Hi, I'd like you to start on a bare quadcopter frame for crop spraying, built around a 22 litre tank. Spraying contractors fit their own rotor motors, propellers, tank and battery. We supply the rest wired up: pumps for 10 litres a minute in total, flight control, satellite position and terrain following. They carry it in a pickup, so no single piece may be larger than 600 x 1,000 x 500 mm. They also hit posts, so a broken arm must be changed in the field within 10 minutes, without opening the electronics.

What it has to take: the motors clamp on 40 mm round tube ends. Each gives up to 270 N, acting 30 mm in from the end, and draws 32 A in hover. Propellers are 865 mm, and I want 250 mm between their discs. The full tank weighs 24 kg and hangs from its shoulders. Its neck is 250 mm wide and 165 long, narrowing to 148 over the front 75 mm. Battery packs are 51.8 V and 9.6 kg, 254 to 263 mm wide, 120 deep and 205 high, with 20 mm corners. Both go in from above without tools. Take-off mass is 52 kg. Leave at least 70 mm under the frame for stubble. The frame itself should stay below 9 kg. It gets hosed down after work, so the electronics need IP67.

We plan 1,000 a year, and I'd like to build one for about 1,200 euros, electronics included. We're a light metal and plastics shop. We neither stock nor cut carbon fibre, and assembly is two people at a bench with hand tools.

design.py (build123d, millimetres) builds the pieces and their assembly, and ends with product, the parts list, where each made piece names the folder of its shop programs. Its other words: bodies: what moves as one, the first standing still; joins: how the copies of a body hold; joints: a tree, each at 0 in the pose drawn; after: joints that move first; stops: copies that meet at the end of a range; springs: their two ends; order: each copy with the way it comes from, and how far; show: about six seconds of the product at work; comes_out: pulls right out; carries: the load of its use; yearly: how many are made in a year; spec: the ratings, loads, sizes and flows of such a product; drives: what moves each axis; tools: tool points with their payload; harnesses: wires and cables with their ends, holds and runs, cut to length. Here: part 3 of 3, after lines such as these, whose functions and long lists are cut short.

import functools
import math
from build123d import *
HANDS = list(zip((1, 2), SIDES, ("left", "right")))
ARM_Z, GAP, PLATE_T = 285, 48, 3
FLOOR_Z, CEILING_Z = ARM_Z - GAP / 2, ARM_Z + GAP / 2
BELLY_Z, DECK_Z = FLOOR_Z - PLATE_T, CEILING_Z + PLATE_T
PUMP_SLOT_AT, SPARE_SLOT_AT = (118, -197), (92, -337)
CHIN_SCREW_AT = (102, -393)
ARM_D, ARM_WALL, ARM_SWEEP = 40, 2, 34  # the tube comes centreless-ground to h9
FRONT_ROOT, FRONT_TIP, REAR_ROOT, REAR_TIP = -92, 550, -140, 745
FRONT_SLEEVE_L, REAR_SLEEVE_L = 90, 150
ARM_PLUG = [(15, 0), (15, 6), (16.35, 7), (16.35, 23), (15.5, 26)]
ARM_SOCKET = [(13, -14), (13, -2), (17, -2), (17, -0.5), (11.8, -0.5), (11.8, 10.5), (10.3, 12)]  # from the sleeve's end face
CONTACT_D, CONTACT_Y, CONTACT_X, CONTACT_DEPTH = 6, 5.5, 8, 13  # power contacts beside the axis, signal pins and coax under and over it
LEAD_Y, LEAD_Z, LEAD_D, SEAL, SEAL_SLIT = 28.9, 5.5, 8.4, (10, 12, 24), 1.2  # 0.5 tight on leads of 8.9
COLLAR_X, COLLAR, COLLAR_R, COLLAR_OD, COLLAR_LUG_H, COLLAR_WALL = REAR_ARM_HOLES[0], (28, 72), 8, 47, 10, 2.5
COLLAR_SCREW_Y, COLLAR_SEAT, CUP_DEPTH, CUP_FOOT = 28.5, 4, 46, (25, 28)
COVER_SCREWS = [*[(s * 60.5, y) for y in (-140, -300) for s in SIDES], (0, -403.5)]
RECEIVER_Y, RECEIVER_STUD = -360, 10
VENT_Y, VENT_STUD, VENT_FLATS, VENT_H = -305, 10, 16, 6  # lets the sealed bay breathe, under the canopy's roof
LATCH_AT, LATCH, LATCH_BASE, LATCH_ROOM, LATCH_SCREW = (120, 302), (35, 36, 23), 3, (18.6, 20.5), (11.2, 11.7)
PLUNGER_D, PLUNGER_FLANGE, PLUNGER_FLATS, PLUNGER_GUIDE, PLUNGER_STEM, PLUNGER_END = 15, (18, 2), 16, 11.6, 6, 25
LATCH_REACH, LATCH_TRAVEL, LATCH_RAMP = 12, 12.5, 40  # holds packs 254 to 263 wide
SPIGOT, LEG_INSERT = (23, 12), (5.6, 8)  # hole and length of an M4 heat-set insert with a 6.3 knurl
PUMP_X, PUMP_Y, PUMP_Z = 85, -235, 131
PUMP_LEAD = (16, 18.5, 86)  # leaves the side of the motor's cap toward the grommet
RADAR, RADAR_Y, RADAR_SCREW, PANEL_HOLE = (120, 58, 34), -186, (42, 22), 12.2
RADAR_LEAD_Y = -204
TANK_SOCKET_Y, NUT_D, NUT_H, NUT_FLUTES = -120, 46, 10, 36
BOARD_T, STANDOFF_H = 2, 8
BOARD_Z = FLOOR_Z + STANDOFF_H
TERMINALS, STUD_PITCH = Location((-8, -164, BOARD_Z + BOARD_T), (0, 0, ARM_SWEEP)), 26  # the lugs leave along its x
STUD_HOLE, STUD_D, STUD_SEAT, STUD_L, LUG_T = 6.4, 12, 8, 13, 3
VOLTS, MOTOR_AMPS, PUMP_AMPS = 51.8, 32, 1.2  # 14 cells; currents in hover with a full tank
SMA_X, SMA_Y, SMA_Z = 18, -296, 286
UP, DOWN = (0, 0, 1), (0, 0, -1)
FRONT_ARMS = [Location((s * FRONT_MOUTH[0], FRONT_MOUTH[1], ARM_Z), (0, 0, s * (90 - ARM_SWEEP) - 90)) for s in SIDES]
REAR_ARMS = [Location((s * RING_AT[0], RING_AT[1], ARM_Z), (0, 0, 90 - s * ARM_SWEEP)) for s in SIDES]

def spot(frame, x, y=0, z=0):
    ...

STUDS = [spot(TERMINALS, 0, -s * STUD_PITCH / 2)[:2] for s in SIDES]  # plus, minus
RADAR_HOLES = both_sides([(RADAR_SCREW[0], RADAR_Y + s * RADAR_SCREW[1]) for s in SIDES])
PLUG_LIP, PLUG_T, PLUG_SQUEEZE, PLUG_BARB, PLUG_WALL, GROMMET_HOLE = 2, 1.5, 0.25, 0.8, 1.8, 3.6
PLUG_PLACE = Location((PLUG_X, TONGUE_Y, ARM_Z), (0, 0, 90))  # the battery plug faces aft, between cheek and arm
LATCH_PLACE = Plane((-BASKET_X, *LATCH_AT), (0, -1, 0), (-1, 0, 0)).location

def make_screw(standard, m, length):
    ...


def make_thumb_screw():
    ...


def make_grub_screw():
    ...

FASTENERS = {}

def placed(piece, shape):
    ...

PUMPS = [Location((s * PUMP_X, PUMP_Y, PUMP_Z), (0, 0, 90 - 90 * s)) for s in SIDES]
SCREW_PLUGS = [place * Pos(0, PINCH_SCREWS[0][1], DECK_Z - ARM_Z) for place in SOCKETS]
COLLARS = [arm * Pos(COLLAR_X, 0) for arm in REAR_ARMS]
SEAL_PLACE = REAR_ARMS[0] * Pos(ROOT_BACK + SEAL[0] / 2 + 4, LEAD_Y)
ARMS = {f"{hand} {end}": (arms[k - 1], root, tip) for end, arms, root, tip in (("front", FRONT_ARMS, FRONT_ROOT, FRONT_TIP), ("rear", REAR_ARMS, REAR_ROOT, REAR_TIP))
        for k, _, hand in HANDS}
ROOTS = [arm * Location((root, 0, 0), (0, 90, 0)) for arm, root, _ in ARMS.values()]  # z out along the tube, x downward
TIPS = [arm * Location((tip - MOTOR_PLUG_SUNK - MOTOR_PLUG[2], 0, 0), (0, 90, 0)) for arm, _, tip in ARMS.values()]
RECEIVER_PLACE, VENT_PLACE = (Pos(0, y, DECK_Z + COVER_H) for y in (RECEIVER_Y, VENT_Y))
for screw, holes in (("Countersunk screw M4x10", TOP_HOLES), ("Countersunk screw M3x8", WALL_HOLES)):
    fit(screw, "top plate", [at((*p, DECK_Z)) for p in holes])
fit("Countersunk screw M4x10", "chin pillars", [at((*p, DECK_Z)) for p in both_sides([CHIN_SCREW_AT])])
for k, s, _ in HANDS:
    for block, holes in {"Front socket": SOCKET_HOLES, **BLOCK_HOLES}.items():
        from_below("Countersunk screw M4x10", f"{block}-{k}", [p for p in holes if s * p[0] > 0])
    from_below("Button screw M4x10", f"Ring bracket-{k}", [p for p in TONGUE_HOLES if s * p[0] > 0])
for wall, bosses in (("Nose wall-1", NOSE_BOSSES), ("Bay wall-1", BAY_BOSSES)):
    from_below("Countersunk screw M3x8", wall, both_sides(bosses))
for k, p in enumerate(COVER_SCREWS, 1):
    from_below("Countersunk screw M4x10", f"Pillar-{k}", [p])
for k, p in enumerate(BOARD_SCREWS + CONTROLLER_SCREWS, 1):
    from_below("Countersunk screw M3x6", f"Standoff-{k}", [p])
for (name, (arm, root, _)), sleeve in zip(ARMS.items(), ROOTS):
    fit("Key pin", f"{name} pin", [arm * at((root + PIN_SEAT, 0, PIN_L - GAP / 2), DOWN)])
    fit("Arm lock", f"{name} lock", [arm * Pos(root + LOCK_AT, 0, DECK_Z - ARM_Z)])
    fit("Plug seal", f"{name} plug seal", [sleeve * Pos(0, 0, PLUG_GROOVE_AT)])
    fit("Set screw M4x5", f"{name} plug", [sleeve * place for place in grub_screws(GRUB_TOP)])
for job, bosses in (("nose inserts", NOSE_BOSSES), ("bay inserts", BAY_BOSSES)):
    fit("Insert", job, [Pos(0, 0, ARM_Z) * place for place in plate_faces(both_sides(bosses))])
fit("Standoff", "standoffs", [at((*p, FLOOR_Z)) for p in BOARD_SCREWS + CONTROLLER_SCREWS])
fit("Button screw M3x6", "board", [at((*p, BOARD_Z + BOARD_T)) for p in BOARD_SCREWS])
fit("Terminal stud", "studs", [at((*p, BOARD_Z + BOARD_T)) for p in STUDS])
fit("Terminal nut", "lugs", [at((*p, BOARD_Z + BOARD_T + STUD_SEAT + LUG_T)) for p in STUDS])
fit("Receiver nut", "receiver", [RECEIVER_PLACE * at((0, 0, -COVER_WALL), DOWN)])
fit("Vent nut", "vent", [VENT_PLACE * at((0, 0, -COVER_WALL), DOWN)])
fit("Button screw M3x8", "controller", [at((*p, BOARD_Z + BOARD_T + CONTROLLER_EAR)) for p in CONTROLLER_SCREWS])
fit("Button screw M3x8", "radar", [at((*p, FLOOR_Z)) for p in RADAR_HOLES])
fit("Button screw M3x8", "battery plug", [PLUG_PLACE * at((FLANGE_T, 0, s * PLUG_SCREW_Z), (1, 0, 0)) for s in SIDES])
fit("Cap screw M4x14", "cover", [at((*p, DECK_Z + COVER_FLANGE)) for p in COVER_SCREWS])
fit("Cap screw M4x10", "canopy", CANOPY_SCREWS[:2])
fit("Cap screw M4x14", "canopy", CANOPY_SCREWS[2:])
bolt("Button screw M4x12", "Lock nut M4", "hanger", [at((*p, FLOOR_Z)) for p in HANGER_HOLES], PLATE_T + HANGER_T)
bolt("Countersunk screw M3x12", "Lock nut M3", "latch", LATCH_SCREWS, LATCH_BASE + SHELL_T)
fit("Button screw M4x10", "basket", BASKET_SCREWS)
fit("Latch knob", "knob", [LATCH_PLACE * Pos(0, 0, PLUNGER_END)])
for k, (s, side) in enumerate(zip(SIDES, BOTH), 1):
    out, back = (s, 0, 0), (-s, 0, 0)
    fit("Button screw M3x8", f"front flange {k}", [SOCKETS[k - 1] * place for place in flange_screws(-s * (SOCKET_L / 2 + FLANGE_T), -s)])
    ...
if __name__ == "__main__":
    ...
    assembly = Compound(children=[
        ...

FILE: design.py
        *placed("Arm lock", make_screw("ISO10642", 4, 10)),  # Arm lock
        *placed("Set screw M4x5", make_grub_screw()),  # Set screw M4x5
        *placed("Latch knob", make_thumb_screw()),  # Latch knob
        *placed("Countersunk screw M3x6", make_screw("ISO10642", 3, 6)),  # Countersunk screw M3x6
        *placed("Countersunk screw M3x8", make_screw("ISO10642", 3, 8)),  # Countersunk screw M3x8
        *placed("Countersunk screw M3x12", make_screw("ISO10642", 3, 12)),  # Countersunk screw M3x12
        *placed("Countersunk screw M4x10", make_screw("ISO10642", 4, 10)),  # Countersunk screw M4x10
        *placed("Button screw M3x6", make_screw("ISO7380", 3, 6)),  # Button screw M3x6
        *placed("Button screw M3x8", make_screw("ISO7380", 3, 8)),  # Button screw M3x8
        *placed("Button screw M3x10", make_screw("ISO7380", 3, 10)),  # Button screw M3x10
        *placed("Button screw M4x10", make_screw("ISO7380", 4, 10)),  # Button screw M4x10
        *placed("Button screw M4x12", make_screw("ISO7380", 4, 12)),  # Button screw M4x12
        *placed("Button screw M5x20", make_screw("ISO7380", 5, 20)),  # Button screw M5x20
        *placed("Cap screw M4x10", make_screw("ISO4762", 4, 10)),  # Cap screw M4x10
        *placed("Cap screw M4x14", make_screw("ISO4762", 4, 14)),  # Cap screw M4x14
        *placed("Cap screw M4x16", make_screw("ISO4762", 4, 16)),  # Cap screw M4x16
    ])


# ---------------------------------------------------------------- wiring
# 51.8 V, 130 A in hover, 250 A in a climb, 400 A for seconds: battery, with its own protection > anti-spark plug (200 A, 450 A for 10 s)
#   > raised studs X1, X2 in their guard. Pulling the plug is the stop; in flight the pilot disarms by radio.
#   Rotor drives, fitted by the buyer, 32 A each and 100 A peak: solder pads J1 to J4, throttle and speed on J5 to J8 > arm socket and arm plug (100 A),
#   which mate as the arm goes home > motor plug (70 A, 150 A peak) in the tube's mouth.
#   Pumps with their own drivers: fuses F1, F2 (3.15 A) > J9, J10 (1.2 A each), with a speed signal. All fuses break 1500 A DC.
# 12 V, 1 A for flight, which never leaves the sealed body: fuse F3 > converter U1 > flight controller on J13 (0.5 A), satellite receiver and compass on J14 (CAN, 0.1 A).
# 12 V, 1 A for outside: fuse F4 > converter U2 > radar on J11 (CAN, 0.2 A); through R4, which holds a short to 0.08 A > the tank's level sensor on J12.

def way(place, axis="z", sense=1):
    return [round(sense * v, 6) + 0 for v in getattr(place, f"{axis}_axis").direction]


def on_board(ref, **more):
    return {"board": "Distribution board-1", "ref": ref, **more}


def pin_to_pin(a, b, size, *wires, pins=(1, 2, 3, 4)):
    return [[net, f"{a}.{pin}", f"{b}.{pins[pin - 1]}", f"{size} {colour} silicone", amps] for pin, (net, colour, amps) in enumerate(wires, 1)]


def battery_lead(name, net, colour, k, z, length, points):
    """The plug comes with its leads potted in; their lugs are crimped on the bench and pass the channel before the slit seal goes in."""
    return {"name": name, "after": "Battery plug-1",
            "ends": {"plug": {"on": "Battery plug-1", "by": "lead", "at": spot(PLUG_PLACE, 0, 0, z), "out": way(PLUG_PLACE, "x", -1)},
                     "lug": {"on": f"Terminal stud-{k}", "by": "ring M6", "at": (*STUDS[k - 1], BOARD_Z + BOARD_T + STUD_SEAT), "out": way(TERMINALS, "x"), "row": UP}},
            "holds": {"seal": {"by": "Lead seal-1", "at": spot(SEAL_PLACE, 0, 0, z), "along": way(SEAL_PLACE, "x", -1), "after": "Lead seal-1"}},
            "runs": [{"via": ["plug", 137, spot(REAR_ARMS[0], -35, LEAD_Y, z), "seal"], "cover": "braid"},  # braid keeps the partition's edge off the insulation
                     ["seal", length, *points, "lug"]],
            "wires": [[net, "plug.1", "lug.1", f"25 mm2 {colour} silicone", 4 * MOTOR_AMPS + 2 * PUMP_AMPS]]}


POWER = ("GND", "black", MOTOR_AMPS), ("VBAT", "red", MOTOR_AMPS)
SOCKET_BACK, PLUG_BACK, TIP_SLACK = ARM_SOCKET[0][1], ARM_PLUG[-1][1], 60


def signals(n):
    return (f"PWM{n}", "white", 0.02), (f"RPM{n}", "yellow", 0.02), ("GND", "black", 0.8)


def contacts(copy, place, x, z, sense, pitch=2, by="lead"):
    """The back of a connector, which has its leads on or takes them in solder cups."""
    return {"on": copy, "by": by, "at": spot(place, x, 0, z), "out": way(place, "z", sense), "row": way(place, "y"), "pitch": pitch}


def socket_leads(name, n, lengths):
    back = functools.partial(contacts, f"Arm socket-{n}", ROOTS[n - 1], z=SOCKET_BACK, sense=-1)
    lean = (*way(ROOTS[n - 1])[:2], 1)  # the tinned ends are bent toward their socket
    return [{"name": f"{name} socket power".capitalize(), "after": "@board", "ends": {"board": on_board(f"J{n}", out=lean), "socket": back(0, pitch=2 * CONTACT_Y)},
             "runs": [["board", lengths[0], "socket"]], "wires": pin_to_pin("board", "socket", "AWG10", *POWER)},
            {"name": f"{name} socket signals".capitalize(), "after": "@board",
             "ends": {"board": on_board(f"J{n + 4}", keyed="each reaches only the socket before its own tube"), "socket": back(CONTACT_X)},
             "runs": [{"via": ["board", lengths[1], "socket"], "cover": "twisted"}], "wires": pin_to_pin("board", "socket", "AWG26", *signals(n))}]


def motor_leads(name, n):
    """They leave with their arm; the slack lets the motor plug come right out of the tube.
    The tube is wet inside: adhesive-lined shrink sleeve and a cap of sealant close all solder cups of the arm plug."""
    root, tip = ROOTS[n - 1], TIPS[n - 1]
    span = round((tip.position - root.position).length) - PLUG_BACK
    wires = [*pin_to_pin("root", "tip", "AWG10", *POWER),
             *[[net, f"root.{pin}", f"tip.{pin}", f"AWG26 {colour} silicone", amps] for pin, (net, colour, amps) in enumerate(signals(n), 3)]]
    coil = [spot(root * Rot(0, 0, 90 * k), 10, 0, PLUG_BACK + span * k / 24) for k in range(2, 23)]
    return {"name": f"{name} motor leads".capitalize(), "after": f"@tip {n}",
            "ends": {"root": contacts(f"Arm plug-{n}", root, 2, PLUG_BACK, 1, 5.5, "solder"), "tip": contacts(f"Motor plug-{n}", tip, 0, 0, -1, 5.5)},
            "runs": [{"via": ["root", span + TIP_SLACK, *coil, "tip"], "cover": "braid"}], "wires": wires}


def short_lead(name, ref, unit, by, start, length, wires, out=UP, **more):
    return {"name": name, "after": "Flight controller-1",
            "ends": {"unit": {"on": unit, "by": by, "at": start, "out": out, "row": (1, 0, 0), "pitch": 2}, "plug": on_board(ref)},
            "runs": [{"via": ["unit", length, "plug"], "cover": "twisted"}], "wires": pin_to_pin("plug", "unit", "AWG26", *wires, **more)}


CAN = ("CANH", "yellow", 0.02), ("CANL", "green", 0.02)
HARNESSES = [
    battery_lead("Battery plus", "VBAT", "red", 1, -LEAD_Z, 123, [(55, -130, ARM_Z - 3)]),
    battery_lead("Battery minus", "GND", "black", 2, LEAD_Z, 122, [(55, -118, ARM_Z + LEAD_Z)]),
    short_lead("Radar lead", "J11", "Terrain radar-1", "lead", (0, RADAR_LEAD_Y, BELLY_Z), 55, [("+12V_AUX", "red", 0.2), *CAN, ("GND", "black", 0.2)]),
    short_lead("Tank lead", "J12", "Tank socket-1", "solder", (0, TANK_SOCKET_Y, FLOOR_Z + 7), 60,
               [("VTANK", "brown", 0.02), ("LEVEL", "black", 0.01), ("GND", "blue", 0.02)], pins=(1, 4, 3)),  # M12 A, IEC 61076-2-101
    short_lead("Receiver lead", "J14", "Satellite receiver-1", "JST GH 4", spot(RECEIVER_PLACE, 0, 0, -RECEIVER_STUD), 130,
               [("+12V", "red", 0.1), *CAN, ("GND", "black", 0.1)], DOWN),
]
for n, name in enumerate(ARMS, 1):
    HARNESSES += [*socket_leads(name, n, (49, 40) if "front" in name else (100, 95)), motor_leads(name, n)]
for k, s, hand in HANDS:
    rear, root, grommet = REAR_ARMS[k - 1], ROOTS[k + 1], (s * PUMP_SLOT_AT[0], PUMP_SLOT_AT[1], BELLY_Z - PLUG_T / 2)
    HARNESSES += [
        # The pump's lead has a round jacket, on which the grommet seals
        {"name": f"{hand} pump lead".capitalize(), "after": "Flight controller-1",
         "ends": {"pump": {"on": f"Pump-{k}", "by": "lead", "at": (s * (PUMP_X + PUMP_LEAD[0]), PUMP_Y + PUMP_LEAD[1], PUMP_Z + PUMP_LEAD[2]), "out": (s, 1, 0)},
                  "plug": on_board(f"J{k + 8}", fitted_in_place=True)},
         "holds": {"grommet": {"by": f"Slot grommet-{k}", "at": grommet, "along": UP}},
         "runs": [["pump", 55, "grommet", 88, "plug"]],
         "cables": [{"kind": "3x0.25 PUR cable", "d": 4.3, "from": "plug", "to": "pump",
                     "cores": [[f"VPUMP{k}", "1", "1", "red", PUMP_AMPS], [f"PUMP{k}", "2", "2", "white", 0.02], ["GND", "3", "3", "black", PUMP_AMPS]]}]},
        # The aerial's lead drops through the open tube and is soldered to the arm plug before that goes in
        {"name": f"{hand} aerial lead".capitalize(), "after": f"@aerial {k}",
         "ends": {"aerial": {"on": f"Aerial-{k}", "by": "lead", "at": spot(COLLARS[k - 1], 0, 0, 8 - CUP_DEPTH), "out": UP},
                  "root": contacts(f"Arm plug-{k + 2}", root, -CONTACT_X, PLUG_BACK, 1, by="solder")},
         "runs": [["aerial", 360, *[spot(rear, COLLAR_X - 35 * j, 9 * s * (-1) ** j) for j in range(1, 8)], "root"]],
         "cables": [{"kind": "coax RG178", "d": 1.8, "from": "aerial", "to": "root"}]},
        {"name": f"{hand} radio lead".capitalize(), "after": "Flight controller-1",
         "ends": {"socket": contacts(f"Arm socket-{k + 2}", root, -CONTACT_X, SOCKET_BACK, -1),
                  "radio": {"on": "Flight controller-1", "by": "SMA", "at": (s * SMA_X, SMA_Y, SMA_Z), "out": (0, 1, 0), "keyed": "either socket serves"}},
         "holds": {"pillar": {"by": "tape", "on": f"Pillar-{k}", "at": (s * 64.5, -144, 302), "along": (-s, -1, 0)},
                   "front": {"by": "tape", "on": f"Arm socket-{k}", "at": spot(ROOTS[k - 1], -14.2, 0, SOCKET_BACK + 3), "along": way(FRONT_ARMS[k - 1], "y", -s)}},
         "runs": [["socket", 55, "pillar", 90, "front", 72, "radio"]],
         "cables": [{"kind": "coax RG178", "d": 1.8, "from": "socket", "to": "radio"}]},
    ]


# ---------------------------------------------------------------- product

def doing(job):
    """Name and place of each fastener of a job."""
    return [(f"{piece}-{k}", place) for piece, places in FASTENERS.items() for k, (its, place) in enumerate(places, 1) if its == job]


def named(job):
    return [name for name, _ in doing(job)]


def several(piece, count, first=1):
    return [f"{piece}-{k}" for k in range(first, first + count)]


def put(names, come_from, travel=40):
    return {"put": [names] if isinstance(names, str) else names, "from": list(come_from), "travel": travel}


def drive(*jobs):
    """Steps that fit the fasteners of these jobs, each along its own axis."""
    steps = {}
    for job in jobs:
        for name, place in doing(job):
            steps.setdefault((job, *way(place)), put([], way(place), 40 if "pin" in job or job == "partition" else 22))["put"].append(name)
    return list(steps.values())


def group(name, first, *steps):
    return {"group": name, "steps": [{"put": [first]}, *steps]}


def made(material, finish, *names):
    return {name: {"folder": name.lower().replace(" ", "_"), "material": material, "finish": finish} for name in names}


def thread(male, d, pitch, start, end):
    return {"male": male, "d": d, "pitch": pitch, "from": list(start), "to": list(end)}


LAMINATE = "phenolic laminate"
COMPOSITE = "carbon fibre"  # in epoxy, mostly lengthwise in the tubes; bought cut and drilled, with a skin of glass cloth on every face and sealed edges
NYLON = "PA6-GF30"
CARBON, BLACK, ANODISED, COATED, RUBBER = "#38383a plastic", "#202022 plastic", "black anodised", "#1c1c1e paint", "black rubber"
PUMP = "diaphragm pump with brushless motor and driver, 52 V 60 W, 5 l/min, sealed IP67"
STANDARDS = {"Countersunk": "ISO10642", "Button": "ISO7380", "Cap": "ISO4762", "Set": "ISO4026"}

ARM_CONNECTOR = "blind-mate circular connector, two 6 mm contacts 100 V 100 A, three signal pins, one coax, solder cups, keyed, IP67"
FRONT_PULL, REAR_PULL, CANOPY_PULL, PLUG_PULL, UNSCREWED, EASED, UNLOCKED = 95, 150, 280, 30, 8640, 360, 2160
CANOPY_FREE = {f"canopy screw {k}": UNSCREWED for k in range(1, 5)}
PLUGS_OUT = {f"{hand} screw plug": PLUG_PULL for *_, hand in HANDS}
ARMS_OUT = {f"{hand} {end} arm": pull for *_, hand in HANDS for end, pull in (("front", FRONT_PULL), ("rear", REAR_PULL))}


def stand(copy, *fitted):
    """A part is fitted out, set on the bottom plate and screwed from below before the next one comes."""
    start = [group(copy.lower(), copy, *fitted)] if fitted else []
    return [*start, put(f"@{copy.lower()}" if fitted else copy, UP, 70), *drive(f"under {copy}")]


order = [{"put": ["Bottom plate-1"]}]
for k, s, hand in HANDS:
    order += [*stand(f"Front socket-{k}", *drive(f"{hand} front pin"), put(f"Arm socket-{k}", way(ROOTS[k - 1], "z", -1)), *drive(f"front flange {k}")),
              *stand(f"Front bulkhead-{k}", *drive(f"front seal {k}")),
              *stand(f"Root block-{k}", *drive(f"rear seal {k}", f"{hand} rear pin"), put(f"Arm socket-{k + 2}", way(ROOTS[k + 1], "z", -1)), *drive(f"rear flange {k}")),
              *stand(f"Ring bracket-{k}")]
order += [*stand("Nose wall-1", *drive("nose inserts")), *stand("Bay wall-1", *drive("bay inserts"))]
for copy in several("Pillar", len(COVER_SCREWS)) + named("standoffs"):
    order += stand(copy)
for k, s, hand in HANDS:
    order += [group(f"side {k}", f"Side wall-{k}", put([f"Side post-{k}", f"Canopy post-{k}"], (s, 0, 0)), *drive(f"posts {k}")), put(f"@side {k}", (s, 0, 0))]
order += [*drive("side walls"), put(several("Slot plug", 2) + several("Slot grommet", 2), DOWN),
          put("Pump hanger-1", DOWN), *drive("hanger", "hanger nuts"), put("Terrain radar-1", DOWN), *drive("radar"),
          put("Tank socket-1", UP, 80), put("Socket nut-1", DOWN),
          *[group(f"{hand} {end} leg", f"{hand.title()} {end} leg-1", *drive(f"{end} ankle {k}", f"{end} head {k}")) for k, _, hand in HANDS for end in ("front", "rear")],
          put("@left front leg", DOWN), *drive("front leg 1"), put("@right front leg", DOWN), *drive("front leg 2")]
for k, s, hand in HANDS:
    order += [group(f"pump plate {k}", f"Pump plate-{k}", *drive(f"pump {k} nuts")), put(f"@pump plate {k}", (s, 0, 0))]
order += drive("pump plates", "pump plates nuts")
for k, s, hand in HANDS:
    order += [put([f"Pump-{k}", f"Pump rotor-{k}"], (s, 0, 0), 100), *drive(f"pump {k}")]
order += [group("board", "Distribution board-1", *drive("studs"), put("Terminal guard-1", UP)), put("@board", UP, 60), *drive("board"),
          put("Flight controller-1", UP, 60), *drive("controller"), put("Battery plug-1", way(PLUG_PLACE, "x")), *drive("battery plug", "lugs"),
          *[put(seal, way(arm, "x", -1), 18) for seal, arm in zip(("Lead seal-1", "Blind seal-1"), REAR_ARMS)],
          group("deck", "Top plate-1", put(several("Pillar", 2, len(COVER_SCREWS) + 1), DOWN), *drive("chin pillars")),
          put("@deck", UP, 70), *drive("top plate"), put("Partition-1", (0, 1, 0), 60)]
for k, s, hand in HANDS:
    order += [group(f"guide {k}", f"Tank guide-{k}", put(several("Roller", 4, 4 * k - 3), (-s, 0, 0)), *drive(f"roller pins {k}")), put(f"@guide {k}", (-s, 0, 0))]
order += [*drive("bushes", "partition"),
          group("basket", "Basket shell-1", put("Basket floor-1", DOWN), put("Basket front-1", (0, -1, 0)),
                put("Partition bracket-1", (1, 0, 0)), *drive("bracket 1"), put("Partition bracket-2", (-1, 0, 0)), *drive("bracket 2"),
                *[put(f"Latch {piece}-1", (-1, 0, 0)) for piece in ("plunger", "spring", "housing")], *drive("latch", "latch nuts", "knob")),
          put("@basket", (0, 1, 0)), *drive("basket"),
          put("@left rear leg", (1, 0, 0)), *drive("rear leg 1"), put("@right rear leg", (-1, 0, 0)), *drive("rear leg 2")]
for k, s, hand in HANDS:
    order += [group(f"skid {k}", f"Skid-{k}", put(f"Foot-{2 * k - 1}", (0, -1, 0), 60), put(f"Foot-{2 * k}", (0, 1, 0), 60)), put(f"@skid {k}", DOWN)]
order += drive("skids")
for n, name in enumerate(ARMS, 1):
    (k, s, hand), end, out = HANDS[(n - 1) % 2], name.split()[1].title(), way(ROOTS[n - 1])
    collar, cap = [], []
    if end == "Rear":
        order.append(group(f"aerial {k}", f"Collar cup-{k}", *drive(f"collar inserts {k}"), put(f"Aerial-{k}", DOWN), put(named(f"aerial {k}"), UP, 50)))
        collar = [put(f"@aerial {k}", DOWN), put(f"Collar top-{k}", UP), *drive(f"collar {k}")]
        cap = [put(f"Ring cap-{k}", way(REAR_ARMS[k - 1], "y", -s))]
    order += [group(f"tip {n}", f"Motor plug-{n}", put(f"Tip bung-{n}", out)), group(f"plug {n}", f"Arm plug-{n}", *drive(f"{name} plug seal")),
              group(f"{name} arm", f"{end} sleeve-{k}", put(f"{end} arm-{k}", out, REAR_SLEEVE_L), *collar, put(f"@tip {n}", out, 80),
                    put(f"@plug {n}", way(ROOTS[n - 1], "z", -1)), *drive(f"{name} plug")),
              put(f"@{name} arm", out, ARMS_OUT[f"{name} arm"] + 20), *cap, *drive(f"{name} lock", f"{end.lower()} clamp {k}")]
order += [put(several("Screw plug", 2), UP), put("Cover gasket-1", UP),
          group("cover", "Central cover-1", put("Satellite receiver-1", UP), *drive("receiver"), put("Vent-1", UP), *drive("vent")),
          put("@cover", UP), *drive("cover"),
          put("Canopy-1", (0, -1, 0), CANOPY_PULL), *drive("canopy")]

joins = [["Basket shell-1", "Basket front-1", "weld"], ["Basket shell-1", "Basket floor-1", "weld"], ["Basket front-1", "Basket floor-1", "weld"],  # TIG
         ["Terminal guard-1", "Distribution board-1", "glue"]]  # bedded in silicone
# A bead of silicone sealant runs round the electronics bay in each of these seams, and under the heads of the screws that enter it
walls = ["Nose wall-1", "Front bulkhead-1", "Side wall-1", "Root block-1", "Bay wall-1", "Root block-2", "Side wall-2", "Front bulkhead-2"]
seams = [*zip(walls, walls[1:] + walls[:1]), *[(wall, plate) for wall in walls for plate in ("Bottom plate-1", "Top plate-1")],
         ("Lead seal-1", "Root block-1"), ("Blind seal-1", "Root block-2"), ("Lead seal-1", "Bay wall-1"), ("Blind seal-1", "Bay wall-1")]
# It also beds the seats behind the screws of cover, chin and front legs, whose holes water reaches without passing a head
seams += [*[(pillar, "Top plate-1") for pillar in several("Pillar", len(COVER_SCREWS))],
          *[(seat, "Bottom plate-1") for seat in several("Pillar", 2, len(COVER_SCREWS) + 1) + several("Front socket", 2)]]
joins += [[*seam, "glue"] for seam in seams]
pressed = {"nose inserts": "Nose wall-1", "bay inserts": "Bay wall-1"}
bodies, joints, stops, drives, clamps_eased = {"frame": ["Bottom plate-1"]}, [], [], [], {}


def screw_joint(name, copy, place):
    bodies[name] = [copy]
    joints.append({"name": name, "type": "screw", "on": "frame", "moves": name, "at": spot(place, 0), "axis": way(place),
                   "pitch": 0.7, "range": [0, UNSCREWED], "comes_out": True})
    return name


for k, s, hand in HANDS:
    pressed |= {f"{hand} front pin": f"Front socket-{k}", f"{hand} rear pin": f"Root block-{k}", f"collar inserts {k}": f"Collar cup-{k}",
                f"roller pins {k}": f"Tank guide-{k}", f"pump {k} nuts": f"Pump plate-{k}",
                **{f"{end} {part} {k}": f"{hand.title()} {end} leg-1" for end in ("front", "rear") for part in ("ankle", "head")}}
    joins += [[f"Slot plug-{k}", "Bottom plate-1", "snap"], [f"Slot grommet-{k}", "Bottom plate-1", "snap"], [f"Terminal stud-{k}", "Distribution board-1", "solder"]]
    bodies[f"{hand} screw plug"] = [f"Screw plug-{k}"]
    joints.append({"name": f"{hand} screw plug", "type": "slide", "on": "frame", "moves": f"{hand} screw plug", "at": spot(SCREW_PLUGS[k - 1], 0), "axis": UP,
                   "range": [0, PLUG_PULL], "loose": True})
    for n, end, arm, clamp in ((k, "Front", FRONT_ARMS[k - 1], "Front socket"), (k + 2, "Rear", REAR_ARMS[k - 1], "Ring cap")):
        corner, tube, sleeve = f"{hand} {end.lower()}", f"{end} arm-{k}", f"{end} sleeve-{k}"
        name = f"{corner} arm"
        bodies[name] = [tube, sleeve, f"Arm plug-{n}", f"Motor plug-{n}", f"Tip bung-{n}", *named(f"{corner} plug"), *named(f"{corner} plug seal")]
        joins += [[sleeve, tube, "glue"], [f"Tip bung-{n}", tube, "press"], [f"Motor plug-{n}", f"Tip bung-{n}", "press"]]
        eased = {screw_joint(f"{name} screw {j}", *screw): EASED for j, screw in enumerate(doing(f"{end.lower()} clamp {k}"), 1)}
        freed = {**eased, screw_joint(f"{name} lock", *doing(f"{corner} lock")[0]): UNLOCKED}
        clamps_eased |= freed
        joints.append({"name": name, "type": "slide", "on": "frame", "moves": name, "at": spot(arm, 0), "axis": way(arm, "x"),
                       "range": [0, ARMS_OUT[name]], "comes_out": True, "after": freed, "holds_by": [f"{clamp}-{k}", tube]})
        stops.append({"joint": name, "at": 0, "between": [sleeve, *named(f"{corner} pin")]})
    bodies[f"{hand} ring cap"] = [f"Ring cap-{k}"]
    joints.append({"name": f"{hand} ring cap", "type": "slide", "on": "frame", "moves": f"{hand} ring cap", "at": spot(arm, 0), "axis": way(arm, "y", -s),
                   "range": [0, ARM_D], "comes_out": True, "after": dict.fromkeys(eased, UNSCREWED)})
    bodies[f"{hand} rear arm"] += [f"Collar top-{k}", f"Collar cup-{k}", f"Aerial-{k}", *named(f"collar inserts {k}"), *named(f"collar {k}"), *named(f"aerial {k}")]
    bodies[f"{hand} pump"] = [f"Pump rotor-{k}"]
    joints.append({"name": f"{hand} pump", "type": "hinge", "on": "frame", "moves": f"{hand} pump", "at": spot(PUMPS[k - 1], 0, 0, 60), "axis": UP})
    drives.append({"joint": f"{hand} pump", "by": [f"Pump-{k}", f"Pump rotor-{k}"], "rated": 0.13, "peak": 0.4, "speed": 21000})
for name, screw in zip(CANOPY_FREE, doing("canopy")):
    screw_joint(name, *screw)
joins += [[name, host, "press"] for job, host in pressed.items() for name in named(job)]  # the knurled inserts are melted in

product = {
    "name": "Crop-spraying quadcopter frame",
    "yearly": 1000,
    "pieces": {
        **made(COMPOSITE, CARBON, "Bottom plate", "Top plate", "Front arm", "Rear arm"),
        **made(LAMINATE, BLACK, "Skid"),
        **made(NYLON, BLACK, "Nose wall", "Bay wall", "Side wall", "Collar top", "Collar cup", "Latch housing", "Tank guide",
               "Left front leg", "Right front leg", "Left rear leg", "Right rear leg"),
        **made("ASA", "#2cb0ff plastic", "Canopy"),
        **made("PC-ABS V0", CARBON, "Central cover"),
        **made("PBT-GF30 V0", BLACK, "Terminal guard"),
        **made("acetal (POM)", "white plastic", "Socket nut"),
        **made("acetal (POM)", BLACK, "Roller"),
        **made("aluminium 6061-T6", ANODISED, "Side post", "Canopy post", "Pillar", "Front bulkhead", "Front socket", "Root block",
               "Ring bracket", "Ring cap", "Front sleeve", "Rear sleeve", "Partition bracket", "Guide bush", "Latch plunger"),
        **made("aluminium 5052-H32", ANODISED, "Partition", "Pump hanger", "Pump plate"),
        **made("aluminium 5052-H32", COATED, "Basket shell", "Basket front", "Basket floor"),
        **made("rubber EPDM", RUBBER, "Slot plug", "Slot grommet", "Screw plug", "Lead seal", "Blind seal", "Tip bung", "Foot"),
        **made("foam", RUBBER, "Cover gasket"),  # closed-cell EPDM
        **made("stainless steel 304", "stainless steel", "Latch spring"),
        **made("FR4", "green plastic", "Distribution board"),
        "Pump": {"bought": PUMP, "material": "PA6-GF30", "finish": BLACK, "grams": 300},
        "Pump rotor": {"bought": PUMP, "material": "steel", "finish": "steel", "grams": 80},
        "Terrain radar": {"bought": "terrain radar 24 GHz, beam 28 x 18 degrees, CAN, 12 V 2 W, IP67, with face seal and lead", "material": "PC", "finish": BLACK, "grams": 160,
                          "threads": [thread(False, 3, 0.5, (x, y - RADAR_Y, 0), (x, y - RADAR_Y, -7)) for x, y in RADAR_HOLES]},
        "Tank socket": {"bought": "sealed panel connector M12 A, 3 pins, long barrel, face seal, 60 V 4 A", "material": "brass", "finish": BLACK, "grams": 18,
                        "threads": [thread(True, 12, 1, (0, 0, 0), (0, 0, -25))]},
        "Flight controller": {"bought": "sealed plug-in flight controller with radio link and gyros on inner dampers, 12 V 6 W", "material": "aluminium", "finish": "aluminium", "grams": 110},
        "Battery plug": {"bought": "anti-spark panel plug with potted leads, two 10 mm contacts, 100 V 200 A, 450 A for 10 s, IP67", "material": "PA6", "finish": BLACK, "grams": 55},
        "Arm socket": {"bought": f"flange socket with floating insert of a {ARM_CONNECTOR}", "material": "PA6", "finish": BLACK, "grams": 32},
        "Arm plug": {"bought": f"plug with O-ring groove of a {ARM_CONNECTOR}", "material": "PA6", "finish": BLACK, "grams": 28},
        "Motor plug": {"bought": "cable plug AS150U, two power and four signal pins, 500 V 70 A, 150 A peak", "material": "PA6", "finish": BLACK, "grams": 20},
        "Satellite receiver": {"bought": "RTK satellite receiver with aerial and compass, CAN, 12 V 1.2 W, IP67, M12 stud with face seal", "material": "PC", "finish": BLACK,
                               "grams": 50, "threads": [thread(True, 12, 1.75, (0, 0, 0), (0, 0, -RECEIVER_STUD))]},
        "Receiver nut": {"bought": "ISO4035 M12", "material": "brass", "finish": "brass"},
        "Vent": {"bought": "pressure-equalising vent M12 x 1.5, oil-repellent PTFE membrane, 4 l/min at 7 kPa, face seal, IP68", "material": "PA6", "finish": BLACK,
                 "grams": 2, "threads": [thread(True, 12, 1.5, (0, 0, 0), (0, 0, -VENT_STUD))]},
        "Vent nut": {"bought": "ISO4035 M12x1.5", "material": "brass", "finish": "brass"},
        "Arm lock": {"bought": "ISO10642 M4x10", "finish": "blackened steel"},  # the sealing kind, with an O-ring under its head
        "Aerial": {"bought": "rod aerial 2.4 GHz, M8 stud, with coaxial lead", "material": "TPU", "finish": BLACK, "grams": 22,
                   "threads": [thread(True, 8, 1.25, (0, 0, 0), (0, 0, 8))]},
        "Aerial nut": {"bought": "ISO4035 M8", "finish": "stainless steel"},
        "Arm seal": {"bought": "ORING 40x2", "material": "rubber NBR"},
        "Plug seal": {"bought": "ORING 29x2", "material": "rubber NBR"},  # both kinds of O-ring go in with silicone grease
        "Key pin": {"bought": "ISO2338 4x8", "finish": "stainless steel"},
        "Roller pin": {"bought": "ISO2338 3x35", "finish": "stainless steel"},
        "Latch knob": {"bought": "knurled thumb screw M3 x 6, low, head 12 x 2.5", "material": "stainless steel 303", "finish": "blackened steel", "grams": 2.4,
                       "threads": [thread(True, 3, 0.5, (0, 0, 0), (0, 0, -6))]},
        "Insert": {"bought": "INSERT M3x5"},
        "Leg insert": {"bought": "heat-set insert M4 x 8, knurl 6.3, for a 5.6 hole", "material": "brass", "finish": "brass", "grams": 1.1,
                       "threads": [thread(False, 4, 0.7, (0, 0, 0), (0, 0, -LEG_INSERT[1]))]},
        "Limiter": {"bought": "headed compression limiter for M4, 7 x 5, knurled", "material": "brass", "finish": "blackened steel", "grams": 1.8},
        "Clinch nut": {"bought": "CLINCH M4", "finish": "blackened steel"},
        "Terminal stud": {"bought": "solder-in power terminal, M6 x 13 stud on a 12 x 8 shoulder, tinned, 250 A", "material": "brass", "finish": "steel", "grams": 11,
                          "threads": [thread(True, 6, 1, (0, 0, STUD_SEAT), (0, 0, STUD_SEAT + STUD_L))]},
        "Terminal nut": {"bought": "all-metal lock nut M6 with captive conical spring washer", "material": "stainless steel 304", "finish": "stainless steel", "grams": 4,
                         "threads": [thread(False, 6, 1, (0, 0, 0), (0, 0, 7.5))]},
        "Standoff": {"bought": "brass board spacer M3 x 8, tapped through", "material": "brass", "finish": "brass", "grams": 1.4,
                     "threads": [thread(False, 3, 0.5, (0, 0, 0), (0, 0, STANDOFF_H))]},
        # Screws and nuts are black stainless steel, and screws without a lock nut have a locking patch
        **{f"Lock nut M{m}": {"bought": f"ISO10511 M{m}", "finish": "blackened steel"} for m in (3, 4)},
        **{name: {"bought": f"{STANDARDS[name.split()[0]]} {name.split()[2]}", "finish": "blackened steel"} for name in FASTENERS if "screw" in name},
    },
    "bodies": {**bodies, "canopy": ["Canopy-1"], "battery latch": ["Latch plunger-1", "Latch knob-1"]},
    "joins": joins,
    "joints": [*joints,
               {"name": "canopy", "type": "slide", "on": "frame", "moves": "canopy", "at": (0, CHIN_SCREW_AT[1], BELLY_Z), "axis": (0, -1, 0),
                "range": [0, CANOPY_PULL], "comes_out": True, "after": CANOPY_FREE},
               {"name": "battery latch", "type": "slide", "on": "frame", "moves": "battery latch", "at": spot(LATCH_PLACE, 0), "axis": way(LATCH_PLACE),
                "range": [0, LATCH_TRAVEL]}],
    "stops": [*stops, {"joint": "battery latch", "at": 0, "between": ["Latch plunger-1", "Basket shell-1"]},
              {"joint": "battery latch", "at": LATCH_TRAVEL, "between": ["Latch plunger-1", "Latch housing-1"]}],
    "springs": [{"copy": "Latch spring-1", "from": ["battery latch", spot(LATCH_PLACE, 0, 0, PLUNGER_FLANGE[1])], "to": ["frame", spot(LATCH_PLACE, 0, 0, LATCH_ROOM[1])]}],
    "drives": drives,
    # Rotor drives, tank and battery are the buyer's. The points are the middles of the full tank and the battery. The tank drops in and stays by its weight:
    # its shoulders lie on the deck over both side beams, and the rollers only guide its neck
    "tools": [{"on": "Top plate-1", "at": (0, -20, DECK_Z), "payload_kg": 24}, {"on": "Basket floor-1", "at": (0, 147, 200), "payload_kg": 9.6}],
    "harnesses": HARNESSES,
    "order": order,
    "show": [{"move": {"left pump": 1440, "right pump": 1440}, "seconds": 0.5, "steady": True},
             {"move": {**CANOPY_FREE, "battery latch": LATCH_TRAVEL}, "seconds": 0.5},
             {"move": {"canopy": CANOPY_PULL}, "seconds": 1},
             {"move": PLUGS_OUT | clamps_eased, "seconds": 0.4},
             {"move": ARMS_OUT, "seconds": 1.1},
             {"move": dict.fromkeys(ARMS_OUT, 0), "seconds": 1.1},
             {"move": dict.fromkeys(PLUGS_OUT | clamps_eased, 0), "seconds": 0.4},
             {"move": {"canopy": 0}, "seconds": 1},
             {"move": dict.fromkeys([*CANOPY_FREE, "battery latch"], 0), "seconds": 0.5}],
    "carries": [{"on": ["Top plate-1"], "newtons": 235}, {"on": ["Basket floor-1"], "newtons": 94}],  # full tank, battery
    "spec": {"grams": 9700,
             "volts": VOLTS, "ip": 67,
             "loads": [{"on": f"{end} arm-1", "newtons": 270, "way": UP, "at": spot(arms[0], tip - 30)}  # full thrust of a rotor; the right side is alike
                       for end, arms, tip in (("Front", FRONT_ARMS, FRONT_TIP), ("Rear", REAR_ARMS, REAR_TIP))]},
}
